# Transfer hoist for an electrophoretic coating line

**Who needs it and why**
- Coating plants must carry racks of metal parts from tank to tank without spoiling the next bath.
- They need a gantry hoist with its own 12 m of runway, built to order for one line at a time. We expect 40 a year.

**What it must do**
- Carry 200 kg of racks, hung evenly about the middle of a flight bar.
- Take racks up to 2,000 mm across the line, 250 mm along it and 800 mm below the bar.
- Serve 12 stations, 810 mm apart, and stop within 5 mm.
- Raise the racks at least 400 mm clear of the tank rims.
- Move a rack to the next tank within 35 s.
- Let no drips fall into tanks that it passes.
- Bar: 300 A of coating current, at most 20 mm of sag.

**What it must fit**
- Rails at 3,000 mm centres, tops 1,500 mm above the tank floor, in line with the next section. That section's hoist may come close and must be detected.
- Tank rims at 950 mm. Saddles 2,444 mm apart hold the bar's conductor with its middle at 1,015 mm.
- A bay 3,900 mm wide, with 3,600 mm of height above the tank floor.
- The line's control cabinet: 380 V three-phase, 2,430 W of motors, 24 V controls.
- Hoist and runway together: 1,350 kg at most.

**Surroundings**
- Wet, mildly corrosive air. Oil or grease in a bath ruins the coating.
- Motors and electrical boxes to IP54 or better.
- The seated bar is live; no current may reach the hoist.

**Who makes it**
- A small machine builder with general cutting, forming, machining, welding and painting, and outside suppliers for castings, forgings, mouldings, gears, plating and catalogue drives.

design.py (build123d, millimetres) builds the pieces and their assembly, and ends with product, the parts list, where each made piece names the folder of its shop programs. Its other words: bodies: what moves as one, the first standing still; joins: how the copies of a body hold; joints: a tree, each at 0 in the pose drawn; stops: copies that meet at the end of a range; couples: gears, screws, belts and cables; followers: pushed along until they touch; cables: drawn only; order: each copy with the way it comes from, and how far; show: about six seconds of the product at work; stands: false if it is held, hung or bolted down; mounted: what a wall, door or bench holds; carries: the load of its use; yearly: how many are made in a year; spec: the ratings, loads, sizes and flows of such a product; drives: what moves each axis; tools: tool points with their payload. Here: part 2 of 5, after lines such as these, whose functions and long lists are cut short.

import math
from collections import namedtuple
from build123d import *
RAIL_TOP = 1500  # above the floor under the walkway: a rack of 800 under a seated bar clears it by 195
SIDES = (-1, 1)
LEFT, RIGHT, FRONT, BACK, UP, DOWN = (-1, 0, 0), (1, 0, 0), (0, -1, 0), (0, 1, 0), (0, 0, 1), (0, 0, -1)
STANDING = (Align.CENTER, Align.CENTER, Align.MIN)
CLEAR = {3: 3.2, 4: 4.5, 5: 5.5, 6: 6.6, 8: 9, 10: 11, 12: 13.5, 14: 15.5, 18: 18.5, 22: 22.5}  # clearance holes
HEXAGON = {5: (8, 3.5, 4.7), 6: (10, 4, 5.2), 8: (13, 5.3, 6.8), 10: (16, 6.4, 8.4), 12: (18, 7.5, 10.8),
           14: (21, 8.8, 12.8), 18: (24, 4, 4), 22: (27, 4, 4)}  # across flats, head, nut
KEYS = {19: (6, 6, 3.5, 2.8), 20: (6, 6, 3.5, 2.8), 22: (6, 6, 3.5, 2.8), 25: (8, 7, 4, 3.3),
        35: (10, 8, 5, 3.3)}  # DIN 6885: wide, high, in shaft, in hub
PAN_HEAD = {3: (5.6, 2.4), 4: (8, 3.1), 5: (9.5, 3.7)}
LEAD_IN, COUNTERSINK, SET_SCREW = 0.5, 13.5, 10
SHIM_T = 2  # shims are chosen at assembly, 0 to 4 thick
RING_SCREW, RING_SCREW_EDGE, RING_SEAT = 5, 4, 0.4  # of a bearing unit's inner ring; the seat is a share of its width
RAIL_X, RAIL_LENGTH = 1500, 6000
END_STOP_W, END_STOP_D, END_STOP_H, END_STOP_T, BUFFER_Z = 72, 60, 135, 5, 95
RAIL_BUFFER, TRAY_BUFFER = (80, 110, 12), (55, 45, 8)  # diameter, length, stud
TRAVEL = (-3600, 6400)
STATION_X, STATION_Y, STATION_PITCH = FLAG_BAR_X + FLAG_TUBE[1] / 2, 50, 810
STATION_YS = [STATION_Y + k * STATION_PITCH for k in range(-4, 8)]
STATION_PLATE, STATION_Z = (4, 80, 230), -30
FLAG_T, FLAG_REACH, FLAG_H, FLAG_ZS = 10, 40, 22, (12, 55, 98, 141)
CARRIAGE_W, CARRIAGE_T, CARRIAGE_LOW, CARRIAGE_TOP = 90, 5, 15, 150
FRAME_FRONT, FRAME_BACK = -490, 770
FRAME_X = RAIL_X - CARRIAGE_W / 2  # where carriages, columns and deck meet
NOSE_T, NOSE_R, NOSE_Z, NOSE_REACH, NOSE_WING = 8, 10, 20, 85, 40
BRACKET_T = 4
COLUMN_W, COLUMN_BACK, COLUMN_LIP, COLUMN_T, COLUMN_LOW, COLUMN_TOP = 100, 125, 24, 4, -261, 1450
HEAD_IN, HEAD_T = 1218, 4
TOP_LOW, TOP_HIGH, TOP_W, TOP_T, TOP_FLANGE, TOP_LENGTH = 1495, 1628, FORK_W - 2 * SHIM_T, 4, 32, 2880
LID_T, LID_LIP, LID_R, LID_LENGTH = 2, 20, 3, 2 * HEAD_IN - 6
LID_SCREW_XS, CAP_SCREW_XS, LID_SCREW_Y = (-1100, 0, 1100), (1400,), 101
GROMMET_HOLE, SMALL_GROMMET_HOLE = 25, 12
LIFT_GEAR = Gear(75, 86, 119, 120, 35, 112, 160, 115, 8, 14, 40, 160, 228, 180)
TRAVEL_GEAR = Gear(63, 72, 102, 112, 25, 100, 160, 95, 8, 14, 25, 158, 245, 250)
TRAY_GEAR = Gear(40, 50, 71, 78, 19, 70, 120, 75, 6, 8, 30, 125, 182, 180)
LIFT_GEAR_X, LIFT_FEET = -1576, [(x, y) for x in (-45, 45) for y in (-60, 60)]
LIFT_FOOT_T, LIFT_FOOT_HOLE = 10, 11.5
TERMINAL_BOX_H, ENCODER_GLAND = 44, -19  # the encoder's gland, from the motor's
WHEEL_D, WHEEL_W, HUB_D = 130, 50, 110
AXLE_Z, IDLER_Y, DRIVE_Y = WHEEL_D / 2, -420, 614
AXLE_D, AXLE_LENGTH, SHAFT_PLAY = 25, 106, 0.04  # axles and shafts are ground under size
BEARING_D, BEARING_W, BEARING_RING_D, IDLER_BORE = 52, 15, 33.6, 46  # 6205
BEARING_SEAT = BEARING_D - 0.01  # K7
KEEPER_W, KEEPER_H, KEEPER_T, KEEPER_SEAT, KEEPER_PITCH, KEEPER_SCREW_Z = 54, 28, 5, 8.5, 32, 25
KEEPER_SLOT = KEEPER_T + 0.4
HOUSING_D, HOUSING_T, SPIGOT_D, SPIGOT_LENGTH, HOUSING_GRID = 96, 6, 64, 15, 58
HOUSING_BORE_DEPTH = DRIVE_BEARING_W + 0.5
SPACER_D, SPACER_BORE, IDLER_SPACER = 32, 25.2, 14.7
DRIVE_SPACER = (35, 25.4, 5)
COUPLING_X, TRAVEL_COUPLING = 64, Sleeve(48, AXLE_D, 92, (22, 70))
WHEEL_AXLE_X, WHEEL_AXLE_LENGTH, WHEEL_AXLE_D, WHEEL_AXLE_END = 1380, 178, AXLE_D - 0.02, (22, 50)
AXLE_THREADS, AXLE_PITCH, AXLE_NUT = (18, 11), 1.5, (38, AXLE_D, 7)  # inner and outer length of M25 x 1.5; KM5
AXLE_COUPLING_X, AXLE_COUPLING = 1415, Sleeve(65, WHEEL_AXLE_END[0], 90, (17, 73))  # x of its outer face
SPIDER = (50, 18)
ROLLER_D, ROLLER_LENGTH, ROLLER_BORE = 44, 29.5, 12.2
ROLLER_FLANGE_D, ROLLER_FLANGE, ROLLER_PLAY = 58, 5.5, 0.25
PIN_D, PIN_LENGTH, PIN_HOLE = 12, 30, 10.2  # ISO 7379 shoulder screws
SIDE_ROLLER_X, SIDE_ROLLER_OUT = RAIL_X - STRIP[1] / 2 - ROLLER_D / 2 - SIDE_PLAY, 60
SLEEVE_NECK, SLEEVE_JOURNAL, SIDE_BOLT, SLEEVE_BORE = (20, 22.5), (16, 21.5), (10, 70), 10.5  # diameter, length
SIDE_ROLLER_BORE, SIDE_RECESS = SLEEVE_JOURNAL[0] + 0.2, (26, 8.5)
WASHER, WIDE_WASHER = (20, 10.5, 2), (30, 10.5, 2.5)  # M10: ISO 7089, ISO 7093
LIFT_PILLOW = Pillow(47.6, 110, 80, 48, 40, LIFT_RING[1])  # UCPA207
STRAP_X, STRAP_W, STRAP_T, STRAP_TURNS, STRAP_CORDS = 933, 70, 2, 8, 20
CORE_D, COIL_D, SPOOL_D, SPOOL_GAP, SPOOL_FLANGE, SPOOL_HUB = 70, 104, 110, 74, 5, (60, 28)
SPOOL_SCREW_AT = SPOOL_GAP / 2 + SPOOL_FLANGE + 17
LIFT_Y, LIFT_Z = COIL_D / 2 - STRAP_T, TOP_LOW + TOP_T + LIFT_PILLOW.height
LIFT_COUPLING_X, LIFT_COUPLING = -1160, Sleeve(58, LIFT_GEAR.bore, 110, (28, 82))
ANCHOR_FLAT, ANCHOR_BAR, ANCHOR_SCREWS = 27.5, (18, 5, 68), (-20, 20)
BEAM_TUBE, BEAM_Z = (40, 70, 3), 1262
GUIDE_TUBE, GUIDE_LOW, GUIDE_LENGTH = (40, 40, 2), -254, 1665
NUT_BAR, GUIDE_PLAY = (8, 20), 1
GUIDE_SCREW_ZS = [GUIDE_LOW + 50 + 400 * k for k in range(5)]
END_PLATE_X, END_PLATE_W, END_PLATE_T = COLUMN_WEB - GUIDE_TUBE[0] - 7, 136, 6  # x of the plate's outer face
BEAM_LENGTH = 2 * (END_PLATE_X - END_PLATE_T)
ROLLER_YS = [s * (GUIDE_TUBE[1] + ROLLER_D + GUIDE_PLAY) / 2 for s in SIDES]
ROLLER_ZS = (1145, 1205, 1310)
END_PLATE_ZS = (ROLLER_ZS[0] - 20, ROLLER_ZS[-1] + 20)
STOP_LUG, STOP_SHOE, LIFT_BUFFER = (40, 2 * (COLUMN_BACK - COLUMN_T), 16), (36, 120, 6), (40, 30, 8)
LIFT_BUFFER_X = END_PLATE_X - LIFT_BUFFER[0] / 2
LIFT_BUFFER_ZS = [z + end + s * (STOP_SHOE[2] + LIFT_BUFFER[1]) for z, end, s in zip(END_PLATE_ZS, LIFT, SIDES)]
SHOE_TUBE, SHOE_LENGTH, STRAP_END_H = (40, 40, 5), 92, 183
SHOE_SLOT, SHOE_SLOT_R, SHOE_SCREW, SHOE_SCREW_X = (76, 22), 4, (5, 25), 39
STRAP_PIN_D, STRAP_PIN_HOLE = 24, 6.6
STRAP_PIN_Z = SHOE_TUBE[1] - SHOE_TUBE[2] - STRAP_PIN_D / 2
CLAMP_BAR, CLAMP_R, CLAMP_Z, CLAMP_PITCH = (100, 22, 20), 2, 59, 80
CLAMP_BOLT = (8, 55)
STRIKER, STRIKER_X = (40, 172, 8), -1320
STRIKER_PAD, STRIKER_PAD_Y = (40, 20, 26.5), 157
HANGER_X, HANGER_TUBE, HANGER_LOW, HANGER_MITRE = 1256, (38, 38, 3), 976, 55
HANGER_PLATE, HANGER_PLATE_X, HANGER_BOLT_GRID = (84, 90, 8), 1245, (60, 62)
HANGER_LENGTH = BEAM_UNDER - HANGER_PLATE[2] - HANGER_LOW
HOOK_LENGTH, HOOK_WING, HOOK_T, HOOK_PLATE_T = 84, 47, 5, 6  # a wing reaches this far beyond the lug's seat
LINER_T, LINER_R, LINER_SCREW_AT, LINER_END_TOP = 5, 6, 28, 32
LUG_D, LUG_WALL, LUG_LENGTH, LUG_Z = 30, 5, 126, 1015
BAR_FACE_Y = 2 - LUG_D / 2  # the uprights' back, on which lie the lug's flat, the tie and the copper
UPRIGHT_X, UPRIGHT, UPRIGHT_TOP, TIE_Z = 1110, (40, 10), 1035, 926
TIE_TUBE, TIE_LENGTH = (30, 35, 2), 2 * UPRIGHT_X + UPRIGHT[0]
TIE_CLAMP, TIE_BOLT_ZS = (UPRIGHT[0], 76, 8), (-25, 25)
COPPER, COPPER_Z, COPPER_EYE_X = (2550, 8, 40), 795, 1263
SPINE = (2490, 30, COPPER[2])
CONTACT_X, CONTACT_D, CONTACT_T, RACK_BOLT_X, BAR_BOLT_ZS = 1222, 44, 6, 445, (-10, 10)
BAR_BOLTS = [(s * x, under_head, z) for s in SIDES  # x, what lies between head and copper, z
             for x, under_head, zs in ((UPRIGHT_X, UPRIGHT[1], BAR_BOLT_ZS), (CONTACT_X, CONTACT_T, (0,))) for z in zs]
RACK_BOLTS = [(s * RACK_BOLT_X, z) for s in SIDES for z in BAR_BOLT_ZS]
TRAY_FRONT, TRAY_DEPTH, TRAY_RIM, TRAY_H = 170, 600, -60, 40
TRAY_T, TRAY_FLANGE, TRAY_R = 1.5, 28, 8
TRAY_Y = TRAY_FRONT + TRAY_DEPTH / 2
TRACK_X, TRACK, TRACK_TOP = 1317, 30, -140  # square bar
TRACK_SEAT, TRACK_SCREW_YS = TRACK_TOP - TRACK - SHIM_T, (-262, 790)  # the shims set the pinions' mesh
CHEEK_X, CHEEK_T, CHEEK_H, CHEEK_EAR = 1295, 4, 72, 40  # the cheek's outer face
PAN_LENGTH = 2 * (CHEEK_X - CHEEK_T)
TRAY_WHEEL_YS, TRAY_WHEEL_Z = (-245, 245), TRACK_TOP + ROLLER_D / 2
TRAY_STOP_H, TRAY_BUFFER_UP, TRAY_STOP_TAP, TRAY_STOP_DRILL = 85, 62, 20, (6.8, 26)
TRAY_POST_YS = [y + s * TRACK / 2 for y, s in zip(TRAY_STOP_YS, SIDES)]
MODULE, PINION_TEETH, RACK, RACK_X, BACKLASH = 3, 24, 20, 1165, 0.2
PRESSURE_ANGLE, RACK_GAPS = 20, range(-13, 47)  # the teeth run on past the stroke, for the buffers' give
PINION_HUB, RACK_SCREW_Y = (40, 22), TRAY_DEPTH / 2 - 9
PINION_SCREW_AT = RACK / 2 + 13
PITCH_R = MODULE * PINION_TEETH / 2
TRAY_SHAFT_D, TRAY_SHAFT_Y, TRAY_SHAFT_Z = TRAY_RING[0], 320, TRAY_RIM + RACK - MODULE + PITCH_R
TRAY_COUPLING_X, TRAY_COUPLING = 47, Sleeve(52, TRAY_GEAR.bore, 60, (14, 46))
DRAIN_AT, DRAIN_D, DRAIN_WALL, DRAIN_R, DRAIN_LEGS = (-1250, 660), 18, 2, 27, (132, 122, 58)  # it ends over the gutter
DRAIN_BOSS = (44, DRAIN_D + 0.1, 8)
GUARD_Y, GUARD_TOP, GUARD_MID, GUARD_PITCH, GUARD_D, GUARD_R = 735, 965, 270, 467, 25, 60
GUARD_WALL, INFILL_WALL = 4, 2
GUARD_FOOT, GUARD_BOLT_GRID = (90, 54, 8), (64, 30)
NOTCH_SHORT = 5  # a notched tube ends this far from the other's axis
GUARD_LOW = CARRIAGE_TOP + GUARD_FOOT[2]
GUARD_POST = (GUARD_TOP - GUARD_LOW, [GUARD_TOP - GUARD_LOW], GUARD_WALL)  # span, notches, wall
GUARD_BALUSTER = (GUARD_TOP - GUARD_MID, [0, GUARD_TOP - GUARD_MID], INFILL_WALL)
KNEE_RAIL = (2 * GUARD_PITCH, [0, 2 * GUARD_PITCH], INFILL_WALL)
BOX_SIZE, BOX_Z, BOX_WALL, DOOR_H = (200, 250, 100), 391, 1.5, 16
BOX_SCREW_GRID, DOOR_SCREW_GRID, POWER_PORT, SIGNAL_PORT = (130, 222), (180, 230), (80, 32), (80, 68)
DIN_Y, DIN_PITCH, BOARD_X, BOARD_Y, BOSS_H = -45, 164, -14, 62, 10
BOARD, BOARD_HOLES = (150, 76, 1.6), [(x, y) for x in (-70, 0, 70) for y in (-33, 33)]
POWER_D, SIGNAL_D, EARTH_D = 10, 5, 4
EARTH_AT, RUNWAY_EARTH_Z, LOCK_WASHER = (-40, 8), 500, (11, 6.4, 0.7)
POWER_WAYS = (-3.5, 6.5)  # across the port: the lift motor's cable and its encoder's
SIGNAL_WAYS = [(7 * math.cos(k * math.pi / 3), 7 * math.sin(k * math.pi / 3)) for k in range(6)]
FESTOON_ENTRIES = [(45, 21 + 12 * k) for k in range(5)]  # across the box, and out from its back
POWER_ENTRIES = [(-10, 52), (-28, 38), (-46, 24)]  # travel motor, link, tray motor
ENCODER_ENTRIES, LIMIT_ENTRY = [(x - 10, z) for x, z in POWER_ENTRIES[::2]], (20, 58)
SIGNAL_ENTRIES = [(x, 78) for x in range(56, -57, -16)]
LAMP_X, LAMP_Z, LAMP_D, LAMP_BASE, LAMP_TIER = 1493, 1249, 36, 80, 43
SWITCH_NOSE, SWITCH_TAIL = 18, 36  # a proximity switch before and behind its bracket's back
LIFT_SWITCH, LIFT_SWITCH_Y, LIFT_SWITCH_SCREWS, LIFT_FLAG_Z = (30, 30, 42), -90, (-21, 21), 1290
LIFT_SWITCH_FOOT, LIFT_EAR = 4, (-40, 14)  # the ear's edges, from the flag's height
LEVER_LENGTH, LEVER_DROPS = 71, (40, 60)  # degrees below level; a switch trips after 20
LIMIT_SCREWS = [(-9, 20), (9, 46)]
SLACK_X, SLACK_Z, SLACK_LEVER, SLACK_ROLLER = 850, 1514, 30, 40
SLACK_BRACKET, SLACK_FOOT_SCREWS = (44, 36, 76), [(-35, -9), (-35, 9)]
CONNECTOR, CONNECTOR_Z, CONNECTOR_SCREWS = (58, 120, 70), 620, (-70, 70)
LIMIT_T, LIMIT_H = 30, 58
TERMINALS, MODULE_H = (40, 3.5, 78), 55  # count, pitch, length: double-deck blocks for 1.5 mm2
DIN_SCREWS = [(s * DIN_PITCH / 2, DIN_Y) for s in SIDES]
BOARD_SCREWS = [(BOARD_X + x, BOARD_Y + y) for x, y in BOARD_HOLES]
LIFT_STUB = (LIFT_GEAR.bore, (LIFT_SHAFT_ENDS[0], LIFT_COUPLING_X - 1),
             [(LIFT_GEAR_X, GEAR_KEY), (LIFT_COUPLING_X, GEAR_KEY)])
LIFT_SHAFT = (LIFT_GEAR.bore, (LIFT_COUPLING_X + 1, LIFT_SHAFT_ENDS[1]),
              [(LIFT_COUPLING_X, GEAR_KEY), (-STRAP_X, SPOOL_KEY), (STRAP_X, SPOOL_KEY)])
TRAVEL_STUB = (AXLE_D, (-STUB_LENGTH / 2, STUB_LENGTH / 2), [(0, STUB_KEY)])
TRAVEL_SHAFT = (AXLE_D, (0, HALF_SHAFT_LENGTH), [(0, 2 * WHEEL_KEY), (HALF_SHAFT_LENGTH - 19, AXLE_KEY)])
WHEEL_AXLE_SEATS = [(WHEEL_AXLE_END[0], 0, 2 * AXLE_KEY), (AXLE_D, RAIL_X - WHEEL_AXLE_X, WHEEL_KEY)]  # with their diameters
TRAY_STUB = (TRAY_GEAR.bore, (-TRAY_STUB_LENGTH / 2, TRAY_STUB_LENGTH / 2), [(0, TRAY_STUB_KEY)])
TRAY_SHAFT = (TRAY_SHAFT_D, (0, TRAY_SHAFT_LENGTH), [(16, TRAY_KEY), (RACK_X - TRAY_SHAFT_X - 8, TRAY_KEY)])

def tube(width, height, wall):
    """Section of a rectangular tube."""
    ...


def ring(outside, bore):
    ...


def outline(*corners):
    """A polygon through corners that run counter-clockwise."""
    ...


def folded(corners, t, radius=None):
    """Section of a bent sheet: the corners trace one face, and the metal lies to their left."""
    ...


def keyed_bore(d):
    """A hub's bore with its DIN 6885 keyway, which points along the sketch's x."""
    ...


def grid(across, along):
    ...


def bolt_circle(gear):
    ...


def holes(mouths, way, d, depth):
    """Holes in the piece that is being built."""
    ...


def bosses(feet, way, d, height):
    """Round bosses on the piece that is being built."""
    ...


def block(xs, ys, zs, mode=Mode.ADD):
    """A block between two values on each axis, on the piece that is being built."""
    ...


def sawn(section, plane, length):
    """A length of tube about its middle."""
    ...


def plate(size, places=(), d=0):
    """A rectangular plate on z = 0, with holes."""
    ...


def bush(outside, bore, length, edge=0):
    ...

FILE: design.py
def make_slack_bracket():
    """Stands on the top beam's floor beside a spool; the slack-strap switch lies on its face at x = 0."""
    foot, wide, high = SLACK_BRACKET
    with BuildPart() as bracket:
        extrude(Plane.XZ * folded([(-foot, 0), (0, 0), (0, high)], BRACKET_T), wide / 2, both=True)
        holes([(x, y, 0) for x, y in SLACK_FOOT_SCREWS], UP, 5, BRACKET_T)
        holes([(0, y, SLACK_Z - TOP_LOW - TOP_T + z) for y, z in LIMIT_SCREWS], LEFT, 4, BRACKET_T)
    return bracket.part


def make_beam_cover():
    half = TOP_W / 2 + LID_T + 1
    with BuildPart() as cover:
        section = folded([(half, -LID_LIP), (half, 0), (-half, 0), (-half, -LID_LIP)], LID_T, LID_R)
        extrude(Plane.YZ * section, LID_LENGTH / 2, both=True)
        holes([(x, s * LID_SCREW_Y, 0) for x in LID_SCREW_XS for s in SIDES], DOWN, CLEAR[5], LID_T)
    return cover.part


def make_head_cap():
    with BuildPart() as cap:
        block((HEAD_IN - FRAME_X, 0), (-COLUMN_BACK, COLUMN_BACK), (0, LID_T))
        fillet(cap.edges().filter_by(Axis.Z).group_by(Axis.X)[-1], 2 * HEAD_T)
        holes([(x - FRAME_X, s * LID_SCREW_Y, 0) for x in CAP_SCREW_XS for s in SIDES], UP, CLEAR[5], LID_T)
    return cap.part


# ---------------------------------------------------------------- gearmotors (bought)
def wheel_radius(gear):
    return 0.75 * gear.centres


def make_worm_case(gear):
    """The output runs along x; the worm along z, at y = centres."""
    half_width, worm_d = gear.width / 2, 2 * (gear.centres - wheel_radius(gear))
    with BuildPart() as case:
        block((5 - half_width, half_width - 5), (-gear.half, gear.back), (-gear.half, gear.half))
        fillet(case.edges().filter_by(Axis.X), 10)
        for x in range(-2, 3):  # cooling grooves
            for y in (-gear.half, gear.back):
                block((x * gear.width / 9 - 2.5, x * gear.width / 9 + 2.5), (y - 5, y + 5),
                      (-gear.half, gear.half), Mode.SUBTRACT)
        bosses([(-half_width, 0, 0)], RIGHT, gear.pcd + 18, gear.width)
        bosses([(0, gear.centres, 0)], UP, 0.45 * gear.flange, gear.face)
        bosses([(0, gear.centres, gear.face)], DOWN, gear.flange, 10)
        holes([(-half_width, 0, 0)], RIGHT, gear.bore + 15.1, gear.width)
        holes([(-gear.width / 5, 0, 0)], RIGHT, 2 * wheel_radius(gear) + 4, 2 * gear.width / 5)
        holes([(0, gear.centres, gear.face)], DOWN, worm_d - 0.9, gear.face + gear.half - 8)
        holes([(half_width, y, z) for y, z in bolt_circle(gear)], LEFT, gear.screw, gear.tap)
        if gear is LIFT_GEAR:
            holes([(x, -gear.half, z) for x, z in LIFT_FEET], BACK, LIFT_FOOT_HOLE, LIFT_FOOT_T)
            for i, j in grid(2, 2):  # pockets for the nuts
                block((33 * i, half_width * i), (LIFT_FOOT_T - gear.half, -48), (46 * j, gear.half * j), Mode.SUBTRACT)
    return case.part


def make_worm_wheel(gear):
    with BuildPart() as wheel:
        Cylinder(gear.bore / 2 + 7.5, gear.width - 1)
        Cylinder(wheel_radius(gear), 2 * gear.width / 5 - 0.4)
        extrude(keyed_bore(gear.bore), gear.width, both=True, mode=Mode.SUBTRACT)
    return wheel.part


def make_worm(gear):
    with BuildPart() as worm:
        bosses([(0, 0, 0)], DOWN, 2 * (gear.centres - wheel_radius(gear)) - 1, gear.face + gear.half - 8.2)
    return worm.part


def gland_mouth(gear, aside=0):
    """Where a cable leaves a motor's terminal box, toward the flange."""
    return (gear.d / 2 + TERMINAL_BOX_H / 2, aside, 0.27 * gear.length - 14)


def make_stator(gear):
    """The motor's finned frame on its flange at z = 0, with the terminal box toward x."""
    d, length = gear.d, gear.length
    with BuildPart() as stator:
        Cylinder(gear.flange / 2, 10, align=STANDING)
        Cylinder(0.38 * d, 0.2 * length, align=STANDING)
        with BuildSketch(Plane.XY.offset(0.18 * length)):
            Circle(0.43 * d)
            with PolarLocations(0.45 * d, 30):
                Rectangle(0.1 * d, 3)
        extrude(amount=0.5 * length)
        with BuildSketch(Plane.XY.offset(10)):
            with PolarLocations(gear.flange / 2 - 10, 4, 45):
                RegularPolygon(7, 6)
        extrude(amount=6)
        with BuildSketch(Plane.YZ.offset(0.3 * d)):
            with Locations((0, 0.44 * length)):
                RectangleRounded(0.5 * d, 0.34 * length, 8)
        extrude(amount=0.2 * d + TERMINAL_BOX_H - 4)
        bosses([gland_mouth(gear)], UP, 20, 16)
        bosses([gland_mouth(gear, ENCODER_GLAND)], UP, 12, 16)
        holes([(0, 0, 0.2 * length)], UP, 0.52 * d, 0.44 * length)
        holes([(0, 0, 0)], UP, 0.14 * d + 0.1, length)
    return stator.part


def make_rotor(gear):
    d, length = gear.d, gear.length
    with BuildPart() as rotor:
        Cylinder(0.07 * d, 0.95 * length, align=STANDING)
        bosses([(0, 0, 0.2 * length + 0.2)], UP, 0.52 * d - 0.6, 0.44 * length - 0.4)
        with BuildSketch(Plane.XY.offset(0.88 * length)):  # fan
            with PolarLocations(0.2 * d, 6):
                Rectangle(0.32 * d, 2)
        extrude(amount=0.07 * length)
    return rotor.part


def make_brake(gear):
    return bush(0.72 * gear.d, 0.14 * gear.d + 0.4, 0.12 * gear.length)


def make_encoder(gear):
    return bush(0.36 * gear.d, 0.14 * gear.d + 0.4, 0.06 * gear.length)


def make_cowl(gear):
    d, height = gear.d, 0.32 * gear.length
    with BuildPart() as cowl:
        Cylinder(d / 2, height, align=STANDING)
        fillet(cowl.edges().sort_by(Axis.Z)[-1], 0.13 * d)
        offset(amount=-1.5, openings=cowl.faces().sort_by(Axis.Z)[0])
        with BuildSketch(Plane.XY.offset(height)):
            with PolarLocations(0.24 * d, 20):
                Rectangle(0.18 * d, 0.03 * d)
        extrude(amount=-2, mode=Mode.SUBTRACT)
        for way in (LEFT, RIGHT, FRONT, BACK):  # screw heads
            bosses([Vector(way) * (d / 2 - 1) + (0, 0, 15)], way, 8, 4)
        if gear is LIFT_GEAR:
            bosses([(0, 1 - d / 2, 35)], FRONT, 12, 13)  # socket for the brake's hand release
    return cowl.part


# ---------------------------------------------------------------- shafts, wheels and bearings
def shaft(d, ends, seats):
    """Bright bar along x, with key seats (middle, length) on top."""
    wide, _, deep, _ = KEYS[d]
    with BuildPart() as piece:
        bosses([(ends[0], 0, 0)], RIGHT, d - SHAFT_PLAY, ends[1] - ends[0])
        with BuildSketch(Plane.XY.offset(d / 2)):
            for middle, length in seats:
                with Locations((middle, 0)):
                    SlotOverall(length, wide)
        extrude(amount=-deep, mode=Mode.SUBTRACT)
    return piece.part


def make_lift_shaft():
    return shaft(*LIFT_SHAFT)


def make_lift_stub():
    return shaft(*LIFT_STUB)


def make_travel_stub():
    return shaft(*TRAVEL_STUB)


def make_travel_shaft():
    return shaft(*TRAVEL_SHAFT)


def make_wheel_axle():
    """Along z from its inner end. Two nuts clamp wheel and bearings on it; it draws out through the carriage's side."""
    end_d, end_length = WHEEL_AXLE_END
    with BuildPart() as axle:
        Cylinder(end_d / 2, end_length, align=STANDING)
        bosses([(0, 0, end_length)], UP, WHEEL_AXLE_D, WHEEL_AXLE_LENGTH - end_length)
        rims = axle.edges().filter_by(GeomType.CIRCLE).group_by(Axis.Z)
        chamfer([*rims[0], rims[1].sort_by(SortBy.RADIUS)[-1], *rims[2]], 2 * LEAD_IN)
        for d, middle, length in WHEEL_AXLE_SEATS:
            wide, _, deep, _ = KEYS[d]
            with BuildSketch(Plane.YZ.offset(d / 2)):
                with Locations((0, middle)):
                    SlotOverall(length, wide, rotation=90)
            extrude(amount=-deep, mode=Mode.SUBTRACT)
    return axle.part


def make_axle_nut():
    with BuildPart() as nut:
        add(bush(*AXLE_NUT))
        with PolarLocations(AXLE_NUT[0] / 2, 4):
            Box(4, 5, AXLE_NUT[2], align=STANDING, mode=Mode.SUBTRACT)
    return nut.part


def make_tray_stub():
    return shaft(*TRAY_STUB)


def make_tray_shaft():
    return shaft(*TRAY_SHAFT)


def make_key(d, length):
    """Lies in the top of a shaft whose axis is x."""
    wide, high, deep, _ = KEYS[d]
    with BuildPart() as key:
        with BuildSketch(Plane.XY.offset(d / 2 - deep)):
            SlotOverall(length, wide)
        extrude(amount=high)
    return key.part


def make_drive_hub():
    with BuildPart() as hub:
        add(bush(HUB_D, AXLE_D, WHEEL_W, LEAD_IN))
        extrude(keyed_bore(AXLE_D), WHEEL_W, mode=Mode.SUBTRACT)
    return hub.part


def make_idler_hub():
    """Two seats for 6205 bearings, with a shoulder between them."""
    with BuildPart() as hub:
        extrude(ring(HUB_D, IDLER_BORE), WHEEL_W)
        holes([(0, 0, 0), (0, 0, WHEEL_W - BEARING_W)], UP, BEARING_SEAT, BEARING_W)
        rims = hub.edges().filter_by(GeomType.CIRCLE).group_by(Axis.Z)
        chamfer(rims[0] + rims[-1], LEAD_IN)
    return hub.part


def make_tyre():
    return bush(WHEEL_D, HUB_D, WHEEL_W)


def make_idler_axle():
    """z = 0 is the carriage's outer face, where the keeper enters the slot."""
    with BuildPart() as axle:
        bosses([(0, 0, -CARRIAGE_W - 2)], UP, AXLE_D - SHAFT_PLAY, AXLE_LENGTH)
        chamfer(axle.edges().filter_by(GeomType.CIRCLE), 2 * LEAD_IN)
        block((-AXLE_D, AXLE_D), (KEEPER_SEAT, AXLE_D), [(KEEPER_T + s * KEEPER_SLOT) / 2 for s in SIDES], Mode.SUBTRACT)
    return axle.part


def make_keeper():
    screw_y = KEEPER_SCREW_Z - KEEPER_SEAT - KEEPER_H / 2
    return plate((KEEPER_W, KEEPER_H, KEEPER_T), [(s * KEEPER_PITCH / 2, screw_y) for s in SIDES], 6)


def make_idler_spacer():
    return bush(SPACER_D, SPACER_BORE, IDLER_SPACER, LEAD_IN)


def make_drive_spacer():
    return bush(*DRIVE_SPACER)


def make_roller_sleeve():
    """The side roller's axle, which its bolt clamps under the nose. A skew force of 1200 N gives 73 MPa in the neck."""
    with BuildPart() as sleeve:
        bosses([(0, 0, 0)], UP, *SLEEVE_NECK)
        bosses([(0, 0, SLEEVE_NECK[1])], UP, *SLEEVE_JOURNAL)
        rims = sleeve.edges().filter_by(GeomType.CIRCLE).group_by(Axis.Z)
        chamfer(rims[0] + rims[-1], LEAD_IN)
        Hole(SLEEVE_BORE / 2)
    return sleeve.part


def coupling(sleeve, edge=LEAD_IN):
    with BuildPart() as piece:
        Cylinder(sleeve.d / 2, sleeve.length, align=STANDING)
        chamfer(piece.edges().filter_by(GeomType.CIRCLE), edge)
        Hole(sleeve.bore / 2)
        chamfer(piece.edges(Select.LAST).filter_by(GeomType.CIRCLE), LEAD_IN)
        extrude(keyed_bore(sleeve.bore), sleeve.length, mode=Mode.SUBTRACT)
        holes([(0, 0, z) for z in sleeve.screws], LEFT, 8, sleeve.d)
    return piece.part


def make_travel_coupling():
    return coupling(TRAVEL_COUPLING)


def make_lift_coupling():
    return coupling(LIFT_COUPLING)


def flexible_coupling(sleeve, far_bore):
    with BuildPart() as piece:
        add(coupling(sleeve, 4))
        half = sleeve.length / 2
        extrude(Plane.XY.offset(half) * keyed_bore(far_bore), half, mode=Mode.SUBTRACT)
    return piece.part


def make_tray_coupling():
    return flexible_coupling(TRAY_COUPLING, TRAY_SHAFT_D)


def make_axle_coupling():
    """Its solid spider lies between the shafts' ends, and keeps the axle's key in."""
    with BuildPart() as piece:
        add(flexible_coupling(AXLE_COUPLING, AXLE_D))
        with Locations((0, 0, AXLE_COUPLING.length / 2)):
            Cylinder(SPIDER[0] / 2, SPIDER[1])
    return piece.part


def roller(flange_d, bore, recess=None):
    with BuildPart() as piece:
        Cylinder(ROLLER_D / 2, ROLLER_LENGTH, align=STANDING)
        Cylinder(flange_d / 2, ROLLER_FLANGE, align=STANDING)
        Hole(bore / 2)
        if recess:
            holes([(0, 0, ROLLER_LENGTH)], DOWN, *recess)
        rims = piece.edges().filter_by(GeomType.CIRCLE).group_by(Axis.Z)
        chamfer(rims[0] + rims[-1], LEAD_IN)
    return piece.part


def make_side_roller():
    return roller(ROLLER_D, SIDE_ROLLER_BORE, SIDE_RECESS)


def make_flanged_roller():
    return roller(ROLLER_FLANGE_D, ROLLER_BORE)


def make_pillow_block(unit):
    """The shaft runs along x, the base lies below it."""
    with BuildPart() as housing:
        block((-unit.width / 2, unit.width / 2), (-unit.length / 2, unit.length / 2),
              (-unit.height, unit.foot - unit.height))
        fillet(housing.edges().filter_by(Axis.Z), 6)
        bosses([(-0.3 * unit.width, 0, 0)], RIGHT, 2 * unit.height - 3, 0.6 * unit.width)
        bosses([(0, 0, 0)], UP, 7, unit.height + 7)  # grease nipple
        holes([(-unit.width, 0, 0)], RIGHT, unit.ring_d + 0.1, 2 * unit.width)
        holes([(0.3 * unit.width, 0, 0)], RIGHT, unit.ring_d + 4, unit.width)
        tapped = unit is LIFT_PILLOW
        holes([(0, s * unit.pitch / 2, -unit.height) for s in SIDES], UP, 14 if tapped else 13, 20)
    return housing.part


def make_bearing_ring(bore, outside, width):
    """A bearing unit's inner ring, with the hole for its set screw."""
    with BuildPart() as inner:
        extrude(ring(outside, bore), width)
        holes([(0, 0, width - RING_SCREW_EDGE)], LEFT, RING_SCREW, outside)
    return inner.part


def make_bearing_housing():
    """Its spigot sits in the carriage's wall, whose outer face is z = 0."""
    with BuildPart() as housing:
        Cylinder(HOUSING_D / 2, HOUSING_T, align=STANDING)
        bosses([(0, 0, 0)], DOWN, SPIGOT_D, SPIGOT_LENGTH)
        Hole(IDLER_BORE / 2)
        holes([(0, 0, -SPIGOT_LENGTH)], UP, BEARING_D, HOUSING_BORE_DEPTH)
        rims = housing.edges().filter_by(GeomType.CIRCLE).group_by(Axis.Z)
        chamfer(rims[0] + rims[-1], LEAD_IN)
        holes([(x, y, 0) for x, y in grid(HOUSING_GRID, HOUSING_GRID)], UP, CLEAR[5], HOUSING_T)
    return housing.part


# ---------------------------------------------------------------- lift
def make_spool():
    half = SPOOL_GAP / 2 + SPOOL_FLANGE
    with BuildPart() as spool:
        Cylinder(CORE_D / 2, SPOOL_GAP)
        bosses([(0, 0, -half), (0, 0, SPOOL_GAP / 2)], UP, SPOOL_D, SPOOL_FLANGE)
        bosses([(0, 0, half)], UP, *SPOOL_HUB)
        Hole(LIFT_GEAR.bore / 2)
        rims = spool.edges().filter_by(GeomType.CIRCLE).group_by(Axis.Z)
        chamfer(rims[0] + rims[-1], LEAD_IN)
        extrude(keyed_bore(LIFT_GEAR.bore), SPOOL_D, both=True, mode=Mode.SUBTRACT)
        block((-CORE_D, -ANCHOR_FLAT), (-CORE_D, CORE_D), (-SPOOL_GAP / 2 + 1, SPOOL_GAP / 2 - 1), Mode.SUBTRACT)
        holes([(0, 0, z) for z in ANCHOR_SCREWS], LEFT, 6, CORE_D)
        holes([(0, 0, SPOOL_SCREW_AT)], LEFT, 8, CORE_D)
    return spool.part


def make_anchor_bar():
    wide, thick, length = ANCHOR_BAR
    with BuildPart() as bar:
        Box(length, wide, thick, align=STANDING)
        with Locations(*[(x, 0, thick) for x in ANCHOR_SCREWS]):
            CounterSinkHole(CLEAR[6] / 2, COUNTERSINK / 2, counter_sink_angle=90)
    return bar.part


def make_strap_coil():
    """The strap's spiral on the spool, half a turn at a time; its inner end lies on the flat, under the anchor bar."""
    pitch, across = ((COIL_D - CORE_D) / 2 - STRAP_T) / (STRAP_TURNS - 1), (-STRAP_W / 2, STRAP_W / 2)
    with BuildPart() as coil:
        extrude(ring(CORE_D + 2 * STRAP_T, CORE_D), STRAP_W / 2, both=True)
        block((-ANCHOR_FLAT - STRAP_T, 0), (0, CORE_D), across, Mode.INTERSECT)
        block((-ANCHOR_FLAT - STRAP_T, -ANCHOR_FLAT), (-12, 23), across)
        holes([(0, 0, z) for z in ANCHOR_SCREWS], LEFT, CLEAR[6], ANCHOR_FLAT + STRAP_T)
        for half in range(2 * STRAP_TURNS - 1):
            with BuildSketch():
                with Locations((0, half % 2 * pitch / 2)):
                    add(ring(CORE_D + half * pitch + 2 * STRAP_T, CORE_D + half * pitch))
                split(bisect_by=Plane.YZ, keep=Keep.BOTTOM if half % 2 else Keep.TOP)
            extrude(amount=STRAP_W / 2, both=True)
    return coil.part


def make_strap_end():
    """The strap's lower end: round the pin, back through the clamp, and a free tail."""
    inside, throat = STRAP_PIN_D / 2, CLAMP_Z - CLAMP_BAR[1] / 2
    lean = math.asin(inside / (throat - STRAP_PIN_Z))
    with BuildPart() as strap:
        with BuildSketch(Plane.YZ), Locations((0, STRAP_PIN_Z)):
            for r, mode in ((inside + STRAP_T, Mode.ADD), (inside, Mode.SUBTRACT)):
                y, z = r * math.cos(lean), r * math.sin(lean)
                Circle(r, mode=mode)
                Polygon((0, 0), (y, z), (0, r / math.sin(lean)), (-y, z), align=None, mode=mode)
        extrude(amount=STRAP_W / 2, both=True)
        block((-STRAP_W / 2, STRAP_W / 2), (-STRAP_T, 0), (throat, STRAP_END_H))
        tail = folded([(STRAP_T, throat), (STRAP_T, 85), (62, 140), (30, 168)], STRAP_T, 18)
        extrude(Plane.YZ * tail, STRAP_W / 2, both=True)
    return strap.part


def make_strap_shoe():
    """Its walls centre the pin in the strap's loop, whose two plies pass clear of the slot's edges."""
    with BuildPart() as shoe:
        extrude(Plane.YZ * tube(*SHOE_TUBE), SHOE_LENGTH / 2, both=True)
        with BuildSketch():
            RectangleRounded(*SHOE_SLOT, SHOE_SLOT_R)
        extrude(amount=SHOE_TUBE[1], mode=Mode.SUBTRACT)
        mouths = [(s * SHOE_SCREW_X, SHOE_TUBE[0] / 2, STRAP_PIN_Z - SHOE_TUBE[1] / 2) for s in SIDES]
        holes(mouths, FRONT, SHOE_SCREW[0], SHOE_TUBE[2])
    return shoe.part


def make_strap_pin():
    """Its bare ends bear on the shoe's roof; two screws lie loose in its holes, and only keep it in."""
    with BuildPart() as pin:
        Cylinder(STRAP_PIN_D / 2, SHOE_LENGTH)
        holes([(STRAP_PIN_D / 2, 0, s * SHOE_SCREW_X) for s in SIDES], LEFT, STRAP_PIN_HOLE, STRAP_PIN_D)
    return pin.part


def make_clamp_bar():
    """Flat bar with round edges, over which the strap's plies spread to the pin."""
    with BuildPart() as bar:
        Box(*CLAMP_BAR, align=STANDING)
        fillet(bar.edges().filter_by(Axis.X), CLAMP_R)
        holes([(s * CLAMP_PITCH / 2, 0, 0) for s in SIDES], UP, CLEAR[CLAMP_BOLT[0]], CLAMP_BAR[2])
    return bar.part


def make_lifting_beam():
    return sawn(BEAM_TUBE, Plane.YZ, BEAM_LENGTH)


def make_guide_plate():
    """On the beam's end, inside the column; its ear is the target of the lift switches."""
    with BuildPart() as piece:
        across, flag = (-END_PLATE_T / 2, END_PLATE_T / 2), LIFT_FLAG_Z - BEAM_Z
        block(across, (-END_PLATE_W / 2, END_PLATE_W / 2), [z - BEAM_Z for z in END_PLATE_ZS])
        block(across, (LIFT_SWITCH_Y - 9, -56), [flag + z for z in LIFT_EAR])
        fillet(piece.edges().filter_by(Axis.X), 4)
        holes([(across[0], y, z - BEAM_Z) for y in ROLLER_YS for z in ROLLER_ZS], RIGHT, PIN_HOLE, END_PLATE_T)
    return piece.part


def make_stop_shoe():
    """On the guide plate's upper and lower edge; it meets the buffer, so that the rollers take no part in a stop."""
    return plate(STOP_SHOE)


def make_guide_bar():
    with BuildPart() as bar:
        extrude(Plane.XY.offset(GUIDE_LOW) * tube(*GUIDE_TUBE), GUIDE_LENGTH)
        holes([(GUIDE_TUBE[0] / 2, 0, z) for z in GUIDE_SCREW_ZS], LEFT, CLEAR[6], GUIDE_TUBE[2])
    return bar.part

def make_guide_nut_bar():
    """Lies inside the guide, whose wall is too thin for a thread."""
    inside = GUIDE_TUBE[0] / 2 - GUIDE_TUBE[2]
    with BuildPart() as bar:
        with Locations((inside - NUT_BAR[0] / 2, 0, GUIDE_LOW)):
            Box(*NUT_BAR, GUIDE_LENGTH, align=STANDING)
        holes([(inside, 0, z) for z in GUIDE_SCREW_ZS], LEFT, 6, NUT_BAR[0])
    return bar.part


def make_striker_pad():
    return plate(STRIKER_PAD)


def make_overtravel_striker():
    """Laps onto the beam's top, and so stays above the tray at the bottom of the stroke."""
    return plate(STRIKER)


def make_hanger_plate():
    return plate(HANGER_PLATE, grid(*HANGER_BOLT_GRID), CLEAR[8])


def make_hanger():
    half = HANGER_TUBE[0] / 2
    with BuildPart() as hanger:
        extrude(tube(*HANGER_TUBE), HANGER_LENGTH)
        mitre = outline((-half, 0), (half, 0), (half, 2 * half * math.tan(math.radians(HANGER_MITRE))))
        extrude(Plane.XZ * mitre, half, both=True, mode=Mode.SUBTRACT)
    return hanger.part


def on_wing(side, depth, along):
    """(y, z) of a point on a hook's wing, measured from the lug's axis."""
    return side * (depth + along) / math.sqrt(2), (along - depth) / math.sqrt(2)


def vee(depth, t, radius):
    """Section of a vee whose outer faces lie that deep under the lug's axis."""
    corners = [on_wing(-1, depth, HOOK_WING), on_wing(1, depth, -depth), on_wing(1, depth, HOOK_WING)]
    return Plane.YZ * folded(corners, t, radius)


def liner_screw_places():
    return [Location(Plane((-HOOK_LENGTH / 2, *on_wing(s, LUG_D / 2, LINER_SCREW_AT)), z_dir=(0, -s, 1))) for s in SIDES]


def make_hook():
    """A vee that centres the flight bar's lug; the origin is the lug's axis."""
    with BuildPart() as hook:
        extrude(vee(LUG_D / 2 + LINER_T + HOOK_T, HOOK_T, LINER_R + LINER_T), -HOOK_LENGTH)
        with Locations(*liner_screw_places()):
            Hole(3, LINER_T + HOOK_T)
    return hook.part


def make_hook_plate():
    """Closes the vee's end, and leads its moment into the hanger's side walls."""
    depth = LUG_D / 2 + LINER_T + HOOK_T + 6  # with room for the fillet
    half = [on_wing(1, depth, -20), on_wing(1, depth, HOOK_WING), on_wing(1, LUG_D / 2 - 3, HOOK_WING)]
    with BuildPart() as piece:
        extrude(Plane.YZ * outline(*half, *[(-y, z) for y, z in half[::-1]]), HOOK_PLATE_T)
    return piece.part


def make_hook_liner():
    """Insulates the hoist from the coating current in the flight bar."""
    with BuildPart() as liner:
        extrude(vee(LUG_D / 2 + LINER_T, LINER_T, LINER_R), -HOOK_LENGTH)
        with Locations(*liner_screw_places()):
            CounterSinkHole(CLEAR[6] / 2, COUNTERSINK / 2, LINER_T, 90)
    return liner.part


def make_liner_end():
    """Welded into the liner's end: the bar's endwise stop, between its lug and the steel hook plate."""
    tip_y, tip_z = on_wing(1, LUG_D / 2, HOOK_WING)
    with BuildPart() as end:
        with BuildSketch(Plane.YZ) as section:
            add(outline(on_wing(1, LUG_D / 2, -LUG_D / 2), (tip_y, tip_z), (tip_y, LINER_END_TOP),
                        (-tip_y, LINER_END_TOP), (-tip_y, tip_z)))
            fillet(section.vertices().sort_by(Axis.Y)[0], LINER_R)
        extrude(amount=-LINER_T)
    return end.part


# ---------------------------------------------------------------- flight bar
def make_bar_lug():
    """Its flat laps the upright's whole width, and is welded along both sides."""
    with BuildPart() as lug:
        extrude(ring(LUG_D, LUG_D - 2 * LUG_WALL), LUG_LENGTH)
        block((-LUG_D, LUG_D), (-BAR_FACE_Y, LUG_D), (0, UPRIGHT[0]), Mode.SUBTRACT)
    return lug.part


def make_bar_upright():
    """One flat from the lug down over the copper's face; the origin is on its back, at the copper's middle."""
    wide, thick = UPRIGHT
    with BuildPart() as upright:
        block((-wide / 2, wide / 2), (-thick, 0), (-COPPER[2] / 2, UPRIGHT_TOP - COPPER_Z))
        holes([(0, 0, z) for z in BAR_BOLT_ZS], FRONT, CLEAR[8], thick)
        holes([(0, 0, TIE_Z - COPPER_Z + z) for z in TIE_BOLT_ZS], FRONT, CLEAR[8], thick)
    return upright.part


def make_bar_tie():
    return sawn(TIE_TUBE, Plane.YZ, TIE_LENGTH)


def make_tie_clamp():
    return plate(TIE_CLAMP, [(0, z) for z in TIE_BOLT_ZS], CLEAR[8])


def drilled_flat(size):
    with BuildPart() as bar:
        Box(*size)
        holes([(x, -size[1] / 2, z) for x, _, z in BAR_BOLTS], BACK, CLEAR[8], size[1])
        holes([(x, -size[1] / 2, z) for x, z in RACK_BOLTS], BACK, CLEAR[6], size[1])
    return bar.part


def make_flight_bar():
    with BuildPart() as bar:
        add(drilled_flat(COPPER))
        holes([(s * COPPER_EYE_X, -COPPER[1] / 2, 0) for s in SIDES], BACK, CLEAR[6], COPPER[1])
    return bar.part


def make_bar_spine():
    return drilled_flat(SPINE)


def make_saddle_disc():
    return bush(CONTACT_D, CLEAR[8], CONTACT_T)


# ---------------------------------------------------------------- drip tray
def make_drip_pan():
    edge, wall = TRAY_DEPTH / 2, TRAY_DEPTH / 2 - TRAY_FLANGE
    with BuildPart() as pan:
        section = folded([(-edge, -TRAY_T), (-wall, -TRAY_T), (-wall, -TRAY_H),
                          (wall, -TRAY_H), (wall, -TRAY_T), (edge, -TRAY_T)], TRAY_T, TRAY_R)
        extrude(Plane.YZ * section, PAN_LENGTH / 2, both=True)
        holes([(DRAIN_AT[0], DRAIN_AT[1] - TRAY_Y, -TRAY_H)], UP, DRAIN_D - 2 * DRAIN_WALL, TRAY_T)
        holes([(x, y, 0) for x, y in grid(2 * RACK_X, 2 * RACK_SCREW_Y)], DOWN, CLEAR[6], TRAY_T)
    return pan.part


def make_tray_cheek():
    """Closes the pan's end and carries two rollers; its ears meet the buffers."""
    half = TRAY_DEPTH / 2
    with BuildPart() as cheek:
        extrude(folded([(CHEEK_EAR, half), (-CHEEK_T, half), (-CHEEK_T, -half), (CHEEK_EAR, -half)], CHEEK_T, 5), -CHEEK_H)
        holes([(0, y, TRAY_WHEEL_Z - TRAY_RIM) for y in TRAY_WHEEL_YS], LEFT, PIN_HOLE, CHEEK_T)
    return cheek.part


def make_drain_boss():
    return bush(*DRAIN_BOSS)


def make_drain_pipe():
    drop, run, spout = DRAIN_LEGS
    with BuildPart() as pipe:
        with BuildLine() as path:
            FilletPolyline((0, 0, 0), (0, 0, -drop), (-run, 0, -drop), (-run, 0, -drop - spout), radius=DRAIN_R)
        sweep(ring(DRAIN_D, DRAIN_D - 2 * DRAIN_WALL), path.wire())
    return pipe.part


def make_rack():
    """z = 0 is the pitch line; a gap lies under the pinion."""
    pitch, slope = math.pi * MODULE, math.tan(math.radians(PRESSURE_ANGLE))
    root, tip = (pitch / 4 + BACKLASH / 2 + z * slope for z in (-1.25 * MODULE, MODULE))
    gap = outline((-root, -1.25 * MODULE), (root, -1.25 * MODULE), (tip, MODULE), (-tip, MODULE))
    with BuildPart() as rack:
        block((-RACK / 2, RACK / 2), (-TRAY_DEPTH / 2, TRAY_DEPTH / 2), (MODULE - RACK, MODULE))
        with BuildSketch(Plane.YZ):
            with Locations(*[(TRAY_SHAFT_Y - TRAY_Y + k * pitch, 0) for k in RACK_GAPS]):
                add(gap)
        extrude(amount=RACK, both=True, mode=Mode.SUBTRACT)
        holes([(0, s * RACK_SCREW_Y, MODULE) for s in SIDES], DOWN, 5, RACK)
    return rack.part


def tooth_gap():
    """One gap between the pinion's involute teeth, about the x axis."""
    pressure = math.radians(PRESSURE_ANGLE)
    base, root = PITCH_R * math.cos(pressure), PITCH_R - 1.25 * MODULE

    def flank(radius, side):
        roll = math.acos(min(base / radius, 1))
        angle = (math.pi * MODULE / 2 + BACKLASH) / (2 * PITCH_R) + math.tan(roll) - roll - math.tan(pressure) + pressure
        return (radius * math.cos(angle), side * radius * math.sin(angle))

    radii = [base + (PITCH_R + 1.2 * MODULE - base) * (k / 6) ** 2 for k in range(7)]
    with BuildSketch() as gap:
        with BuildLine():
            for side in SIDES:
                Spline(*[flank(r, side) for r in radii])
            Polyline(flank(base, -1), flank(root, -1), flank(root, 1), flank(base, 1))
            Line(flank(radii[-1], -1), flank(radii[-1], 1))
        make_face()
    return gap.sketch


def make_pinion():
    gap = tooth_gap()
    with BuildPart() as pinion:
        Cylinder(PITCH_R + MODULE, RACK)
        bosses([(0, 0, RACK / 2)], UP, *PINION_HUB)
        Hole(TRAY_SHAFT_D / 2)
        rims = pinion.edges().filter_by(GeomType.CIRCLE).group_by(Axis.Z)
        chamfer(rims[0] + rims[-1], LEAD_IN)
        with BuildSketch():
            with PolarLocations(0, PINION_TEETH, 180 / PINION_TEETH):
                add(gap)
        extrude(amount=RACK / 2, both=True, mode=Mode.SUBTRACT)
        extrude(keyed_bore(TRAY_SHAFT_D), PITCH_R, both=True, mode=Mode.SUBTRACT)
        holes([(0, 0, PINION_SCREW_AT)], LEFT, 8, PITCH_R)
    return pinion.part


def make_tray_track():
    """Its top is z = 0."""
    half = TRACK / 2
    with BuildPart() as track:
        block((-half, half), (TRAY_POST_YS[0] - half, TRAY_POST_YS[1] + half), (-TRACK, 0))
        holes([(0, y, 0) for y in TRACK_SCREW_YS], DOWN, 8, TRACK)
        holes([(0, y, 0) for y in TRAY_POST_YS], DOWN, CLEAR[8], TRACK)
    return track.part


def make_track_shim():
    return plate((TRACK, 26, SHIM_T), [(0, 0)], 10)


def make_tray_stop():
    with BuildPart() as stop:
        Box(TRACK, TRACK, TRAY_STOP_H, align=STANDING)
        holes([(0, 0, 0)], UP, *TRAY_STOP_DRILL)
        holes([(0, 0, 0)], UP, 8, TRAY_STOP_TAP)
        holes([(0, TRACK / 2, TRAY_BUFFER_UP)], FRONT, TRAY_BUFFER[2], TRACK)
    return stop.part


# ---------------------------------------------------------------- guard rail
def make_guard_hoop():
    width, height = 6 * GUARD_PITCH, GUARD_TOP - GUARD_LOW
    with BuildPart() as hoop:
        with BuildLine() as path:
            FilletPolyline((0, 0, 0), (0, 0, height), (width, 0, height), (width, 0, 0), radius=GUARD_R)
        sweep(ring(GUARD_D, GUARD_D - 2 * GUARD_WALL), path.wire())
    return hoop.part


def notched(span, notches, wall):
    """Guard tube along x from 0 to span, notched where it meets a tube that runs along z."""
    start = NOTCH_SHORT if 0 in notches else 0
    with BuildPart() as piece:
        extrude(Plane.YZ.offset(start) * ring(GUARD_D, GUARD_D - 2 * wall), span - NOTCH_SHORT - start)
        holes([(x, 0, -GUARD_D) for x in notches], UP, GUARD_D, 2 * GUARD_D)
    return piece.part


def make_guard_post():
    return notched(*GUARD_POST)


def make_guard_baluster():
    return notched(*GUARD_BALUSTER)


def make_knee_rail():
    return notched(*KNEE_RAIL)


def make_guard_foot():
    return plate(GUARD_FOOT, [*grid(*GUARD_BOLT_GRID), (0, 0)], CLEAR[8])


# ---------------------------------------------------------------- electrics
def make_enclosure():
    """Its back lies on z = 0 and y is up; bosses inside take the rail and the board."""
    wide, high, deep = BOX_SIZE
    with BuildPart() as box:
        extrude(tube(wide, high, BOX_WALL), deep)
        Box(wide - 2 * BOX_WALL, high - 2 * BOX_WALL, BOX_WALL, align=STANDING)
        for x, y in grid(*DOOR_SCREW_GRID):
            block((x - 9, x + 9), (y - 9, y + 9), (deep - 14, deep))
        holes([(x, y, deep) for x, y in grid(*DOOR_SCREW_GRID)], DOWN, 5, 14)
        for d, places in ((5, DIN_SCREWS), (3, BOARD_SCREWS)):
            bosses([(x, y, 0) for x, y in places], UP, 2 * d + 1, BOSS_H)
            holes([(x, y, BOSS_H) for x, y in places], DOWN, d, 9)
        holes([(x, y, 0) for x, y in (*grid(*BOX_SCREW_GRID), EARTH_AT)], UP, 7.5, BOX_WALL)
        holes([(*POWER_PORT, 0), (*SIGNAL_PORT, 0)], UP, GROMMET_HOLE, BOX_WALL)
        block((-64, 64), (-high / 2, BOX_WALL - high / 2), (14, 84), Mode.SUBTRACT)
    return box.part


def make_door(controls=()):
    wide, high, _ = BOX_SIZE
    with BuildPart() as door:
        extrude(tube(wide, high, BOX_WALL), DOOR_H)
        block((1 - wide / 2, wide / 2 - 1), (1 - high / 2, high / 2 - 1), (DOOR_H - BOX_WALL, DOOR_H))
        bosses([(x, y, 0) for x, y in grid(*DOOR_SCREW_GRID)], UP, 12, DOOR_H)
        holes([(x, y, 0) for x, y in grid(*DOOR_SCREW_GRID)], UP, CLEAR[5], DOOR_H)
        side = -1 if controls else 1
        for y in (-87, 87):  # hinges, toward the hoist's front
            block((side * wide / 2, side * (wide / 2 + 3)), (y - 20, y + 20), (-20, 10))
            bosses([(side * (wide / 2 + 6), y - 20, -4)], BACK, 10, 40)
        if controls:
            holes([(x, y, 0) for x, y in controls], UP, CLEAR[22], DOOR_H)
    return door.part


def make_entry_plate(power, signal=()):
    """A rubber plate that snaps into the box's floor. It is pierced only for its cables, and drawn as they stretch it."""
    floor = -BOX_SIZE[1] / 2
    with BuildPart() as entry:
        block((-64, 64), (floor, floor + BOX_WALL), (14, 84))
        block((-68, 68), (floor - 4, floor), (10, 88))
        block((-64.8, 64.8), (floor + BOX_WALL, floor + 4), (13.2, 84.8))
        holes([(x, floor - 4, z) for x, z in power], BACK, POWER_D, 8)
        if signal:
            holes([(x, floor - 4, z) for x, z in signal], BACK, SIGNAL_D, 8)
    return entry.part


def make_junction_entry_plate():
    return make_entry_plate(FESTOON_ENTRIES + POWER_ENTRIES, [*SIGNAL_ENTRIES, *ENCODER_ENTRIES, LIMIT_ENTRY])


def make_rail_unit(count, pitch, height):
    """Modules side by side on a length of EN 60715 rail, 35 x 7.5."""
    with BuildPart() as unit:
        hat = outline((-13.5, 0), (13.5, 0), (13.5, 6.5), (17.5, 6.5), (17.5, 7.5), (12.5, 7.5), (12.5, 1.5),
                      (-12.5, 1.5), (-12.5, 7.5), (-17.5, 7.5), (-17.5, 6.5), (-13.5, 6.5))
        extrude(Plane.YZ * hat, DIN_PITCH / 2 + 7, both=True)
        holes([(s * DIN_PITCH / 2, 0, 0) for s in SIDES], UP, CLEAR[5], 2)
        block((-count * pitch / 2, count * pitch / 2), (1 - height / 2, height / 2 - 1), (7.5, MODULE_H - 1))
        with Locations((0, 0, 7.5)), GridLocations(pitch, 0, count, 1):
            Box(pitch - 0.6, height, MODULE_H - 7.5, align=STANDING)
    return unit.part


def make_sensor_board():
    return plate(BOARD, BOARD_HOLES, CLEAR[3])


def make_control(head_d, head_h, stem_d, stem_h):
    """A 22 mm panel control: bezel on z = 0, a stem, a head, and its contacts behind the door."""
    with BuildPart() as control:
        bosses([(0, 0, 0)], DOWN, 22, 14)
        block((-7, 7), (-7, 7), (-30, 0))
        Cone(15, 11, 10, align=STANDING)
        bosses([(0, 0, 10)], UP, stem_d, stem_h)
        bosses([(0, 0, 10 + stem_h)], UP, head_d, head_h)
        fillet(control.edges().sort_by(Axis.Z)[-1], 3)
    return control.part


def make_lamp_base():
    with BuildPart() as base:
        profile = outline((0, -18), (6, -18), (6, 0), (9, 0), (9, LAMP_BASE - 18), (LAMP_D / 2, LAMP_BASE - 14),
                          (LAMP_D / 2, LAMP_BASE), (0, LAMP_BASE))
        revolve(Plane.XZ * profile, Axis.Z)
    return base.part


def make_lamp_tier():
    with BuildPart() as tier:
        Cylinder(LAMP_D / 2, LAMP_TIER, align=STANDING)
        chamfer(tier.edges().filter_by(GeomType.CIRCLE), 1)
    return tier.part


def make_sensor():
    """An M18 barrel that looks along -z, with its rear lock nut."""
    with BuildPart() as sensor:
        bosses([(0, 0, -SWITCH_NOSE)], UP, 18, SWITCH_NOSE + SWITCH_TAIL - 12)
        bosses([(0, 0, 0)], UP, 13, SWITCH_TAIL)  # keyed M12 plug
        extrude(hexagon(18), 4)
    return sensor.part


def make_lift_switch():
    with BuildPart() as switch:
        Box(*LIFT_SWITCH, align=STANDING)
        chamfer(switch.edges().group_by(Axis.Z)[-1], 2)
        Box(16, 2 * LIFT_SWITCH_SCREWS[1] + 12, LIFT_SWITCH_FOOT, align=STANDING)
        holes([(0, y, 0) for y in LIFT_SWITCH_SCREWS], UP, CLEAR[4], LIFT_SWITCH_FOOT)
    return switch.part


def make_limit_switch():
    """Lies on z = 0; the roller lever's pivot is the z axis."""
    with BuildPart() as switch:
        block((-15, 15), (-12, LIMIT_H), (0, LIMIT_T))
        fillet(switch.edges().filter_by(Axis.Z), 3)
        holes([(x, y, 0) for x, y in LIMIT_SCREWS], UP, CLEAR[4], LIMIT_T)
    return switch.part


def make_limit_lever(length=LEVER_LENGTH, roller_length=8):
    with BuildPart() as lever:
        bosses([(0, 0, LIMIT_T)], UP, 14, 7)
        with BuildSketch(Plane.XY.offset(LIMIT_T + 2)):
            SlotCenterPoint((-length / 2, 0), (0, 0), 9)
        extrude(amount=3)
        bosses([(-length, 0, LIMIT_T + 5)], UP, 17, roller_length)
    return lever.part


def make_supply_connector():
    with BuildPart() as connector:
        Box(*CONNECTOR, align=STANDING)
        fillet(connector.edges().filter_by(Axis.Z), 5)
        Box(40, CONNECTOR[1] + 40, 4, align=STANDING)
        holes([(0, y, 0) for y in CONNECTOR_SCREWS], UP, CLEAR[4], 4)
    return connector.part


def make_grommet(hole, wall=4):
    """For a wall from z = 0 down."""
    bore, r, lip, flange = (hole / 2 + step for step in (-2, 0, 0.6, 3))
    with BuildPart() as grommet:
        profile = outline((bore, -wall - 2), (lip, -wall - 2), (lip, -wall), (r, -wall), (r, 0),
                          (flange, 0), (flange, 2), (bore, 2))
        revolve(Plane.XZ * profile, Axis.Z)
    return grommet.part


def make_box_grommet(*ways):
    """Passes the box's back and the column together; its membrane seals round the cables, (x, y, diameter)."""
    with BuildPart() as grommet:
        add(make_grommet(GROMMET_HOLE, BOX_WALL + COLUMN_T))
        Cylinder(GROMMET_HOLE / 2, 2, align=STANDING)
        for x, y, d in ways:
            holes([(x, y, 0)], UP, d, 2)
    return grommet.part


def make_junction_grommet():
    return make_box_grommet((POWER_WAYS[0], 0, POWER_D), (POWER_WAYS[1], 0, SIGNAL_D))


def make_signal_grommet():
    return make_box_grommet(*[(x, y, SIGNAL_D) for x, y in SIGNAL_WAYS])


# ---------------------------------------------------------------- fasteners
def hexagon(d):
    with BuildSketch() as section:
        RegularPolygon(HEXAGON[d][0] / 2, 6, major_radius=False)
    return section.sketch


def make_bolt(d, length):
    with BuildPart() as bolt:
        extrude(hexagon(d), HEXAGON[d][1])
        bosses([(0, 0, 0)], DOWN, d, length)
    return bolt.part


def make_nut(d):
    with BuildPart() as nut:
        extrude(hexagon(d), HEXAGON[d][2])
        Hole(d / 2)
    return nut.part


def make_screw(d, length):
    head_d, head_h = PAN_HEAD[d]
    with BuildPart() as screw:
        Cylinder(head_d / 2, head_h, align=STANDING)
        fillet(screw.edges().sort_by(Axis.Z)[-1], head_h / 2)
        bosses([(0, 0, 0)], DOWN, d, length)
    return screw.part


def make_sunk_screw(length):
    with BuildPart() as screw:
        revolve(Plane.XZ * outline((0, -length), (3, -length), (3, -3.7), (6.7, 0), (0, 0)), Axis.Z)
    return screw.part


def make_set_screw(d, length):
    with BuildPart() as screw:
        bosses([(0, 0, 0)], DOWN, d, length)
    return screw.part


def make_shoulder_screw(length):
    """ISO 7379, M10; z = 0 is the shoulder that bears on the work."""
    with BuildPart() as screw:
        bosses([(0, 0, 0)], DOWN, 10, 16)
        bosses([(0, 0, 0)], UP, PIN_D, length)
        bosses([(0, 0, length)], UP, 18, 9)
        with BuildSketch(Plane.XY.offset(length + 9)):
            RegularPolygon(3, 6, major_radius=False)
        extrude(amount=-5, mode=Mode.SUBTRACT)
    return screw.part


# ---------------------------------------------------------------- places of the copies (left before right)
def at(x, y, z, turn=(0, 0, 0)):
    return Location((x, y, RAIL_TOP + z), turn)


def facing(x, y, z, way, up=None):
    """A place whose z points that way, and whose y points up where it can."""
    up = Vector(up or (BACK if way[2] else UP))
    return Location(Plane((x, y, RAIL_TOP + z), x_dir=up.cross(Vector(way)), z_dir=way))


def both(x, y, z):
    """Left and right, the left one turned about."""
    return [at(-x, y, z, (0, 0, 180)), at(x, y, z)]


def pair(x, y, z):
    """Left and right, the same way round."""
    return [at(s * x, y, z) for s in SIDES]


def outward(x, y, z):
    return [facing(s * x, y, z, (s, 0, 0)) for s in SIDES]


def keyed(x, y, z, side):
    """A hub on a cross shaft: its z points to that side, its keyway up."""
    return Location(Plane((x, y, RAIL_TOP + z), x_dir=UP, z_dir=(side, 0, 0)))


def on(places, *shifts):
    return [place * Pos(shift) for place in places for shift in shifts]


def behind(places, grip):
    """The nuts of the screws at those places."""
    return [place * Pos(0, 0, -grip) * Rot(180, 0, 0) for place in places]


def under(xs, y, z, d):
    """Set screws that bear on a cross shaft from below."""
    return [facing(s * x, y, z - d / 2 - SET_SCREW, DOWN) for s in SIDES for x in xs]


def locked(name, places, bore, outside, width):
    """The inner rings of bearing units, each with its set screw."""
    screw = Pos(-bore / 2 - RING_SCREW, 0, width - RING_SCREW_EDGE) * Rot(0, -90, 0)
    return {f"{name} ring": places, f"{name} screw": [place * screw for place in places]}


GEARS = {"Lift": LIFT_GEAR, "Travel": TRAVEL_GEAR, "Tray": TRAY_GEAR}
CASES = {"Lift": at(LIFT_GEAR_X, LIFT_Y, LIFT_Z, (90, 0, 0)), "Travel": at(0, DRIVE_Y, AXLE_Z, (0, 0, 180)),
         "Tray": at(0, TRAY_SHAFT_Y, TRAY_SHAFT_Z)}
MOTORS = {axis: CASES[axis] * Pos(0, gear.centres, gear.face) * Rot(0, 0, gear.box_angle) for axis, gear in GEARS.items()}
BOXES = outward(FRAME_X, 0, BOX_Z)
CARRIAGE_OUT = RAIL_X + CARRIAGE_W / 2
STOP_YS = (FRAME_FRONT + TRAVEL[0] - NOSE_T - RAIL_BUFFER[1], FRAME_BACK + TRAVEL[1] + NOSE_T + RAIL_BUFFER[1])
RAIL_BUFFERS = [facing(s * RAIL_X, y, BUFFER_Z, way) for s in SIDES for y, way in zip(STOP_YS, (BACK, FRONT))]
HOUSINGS = [facing(s * (RAIL_X + k * CARRIAGE_W / 2), DRIVE_Y, AXLE_Z, (s * k, 0, 0)) for s in SIDES for k in SIDES]
LIFT_BUFFERS = [facing(s * LIFT_BUFFER_X, 0, z, way) for s in SIDES for z, way in zip(LIFT_BUFFER_ZS, (UP, DOWN))]
SIDE_SEATS = [facing(s * SIDE_ROLLER_X, y, NOSE_Z, DOWN)
              for s in SIDES for y in (FRAME_FRONT - SIDE_ROLLER_OUT, FRAME_BACK + SIDE_ROLLER_OUT)]
SLEEVE_END = WIDE_WASHER[2] + SLEEVE_NECK[1] + SLEEVE_JOURNAL[1]
STATION_PLATES = [at(STATION_X + STATION_PLATE[0] / 2, y - (STATION_PLATE[1] + FLAG_T) / 2, STATION_Z) for y in STATION_YS]
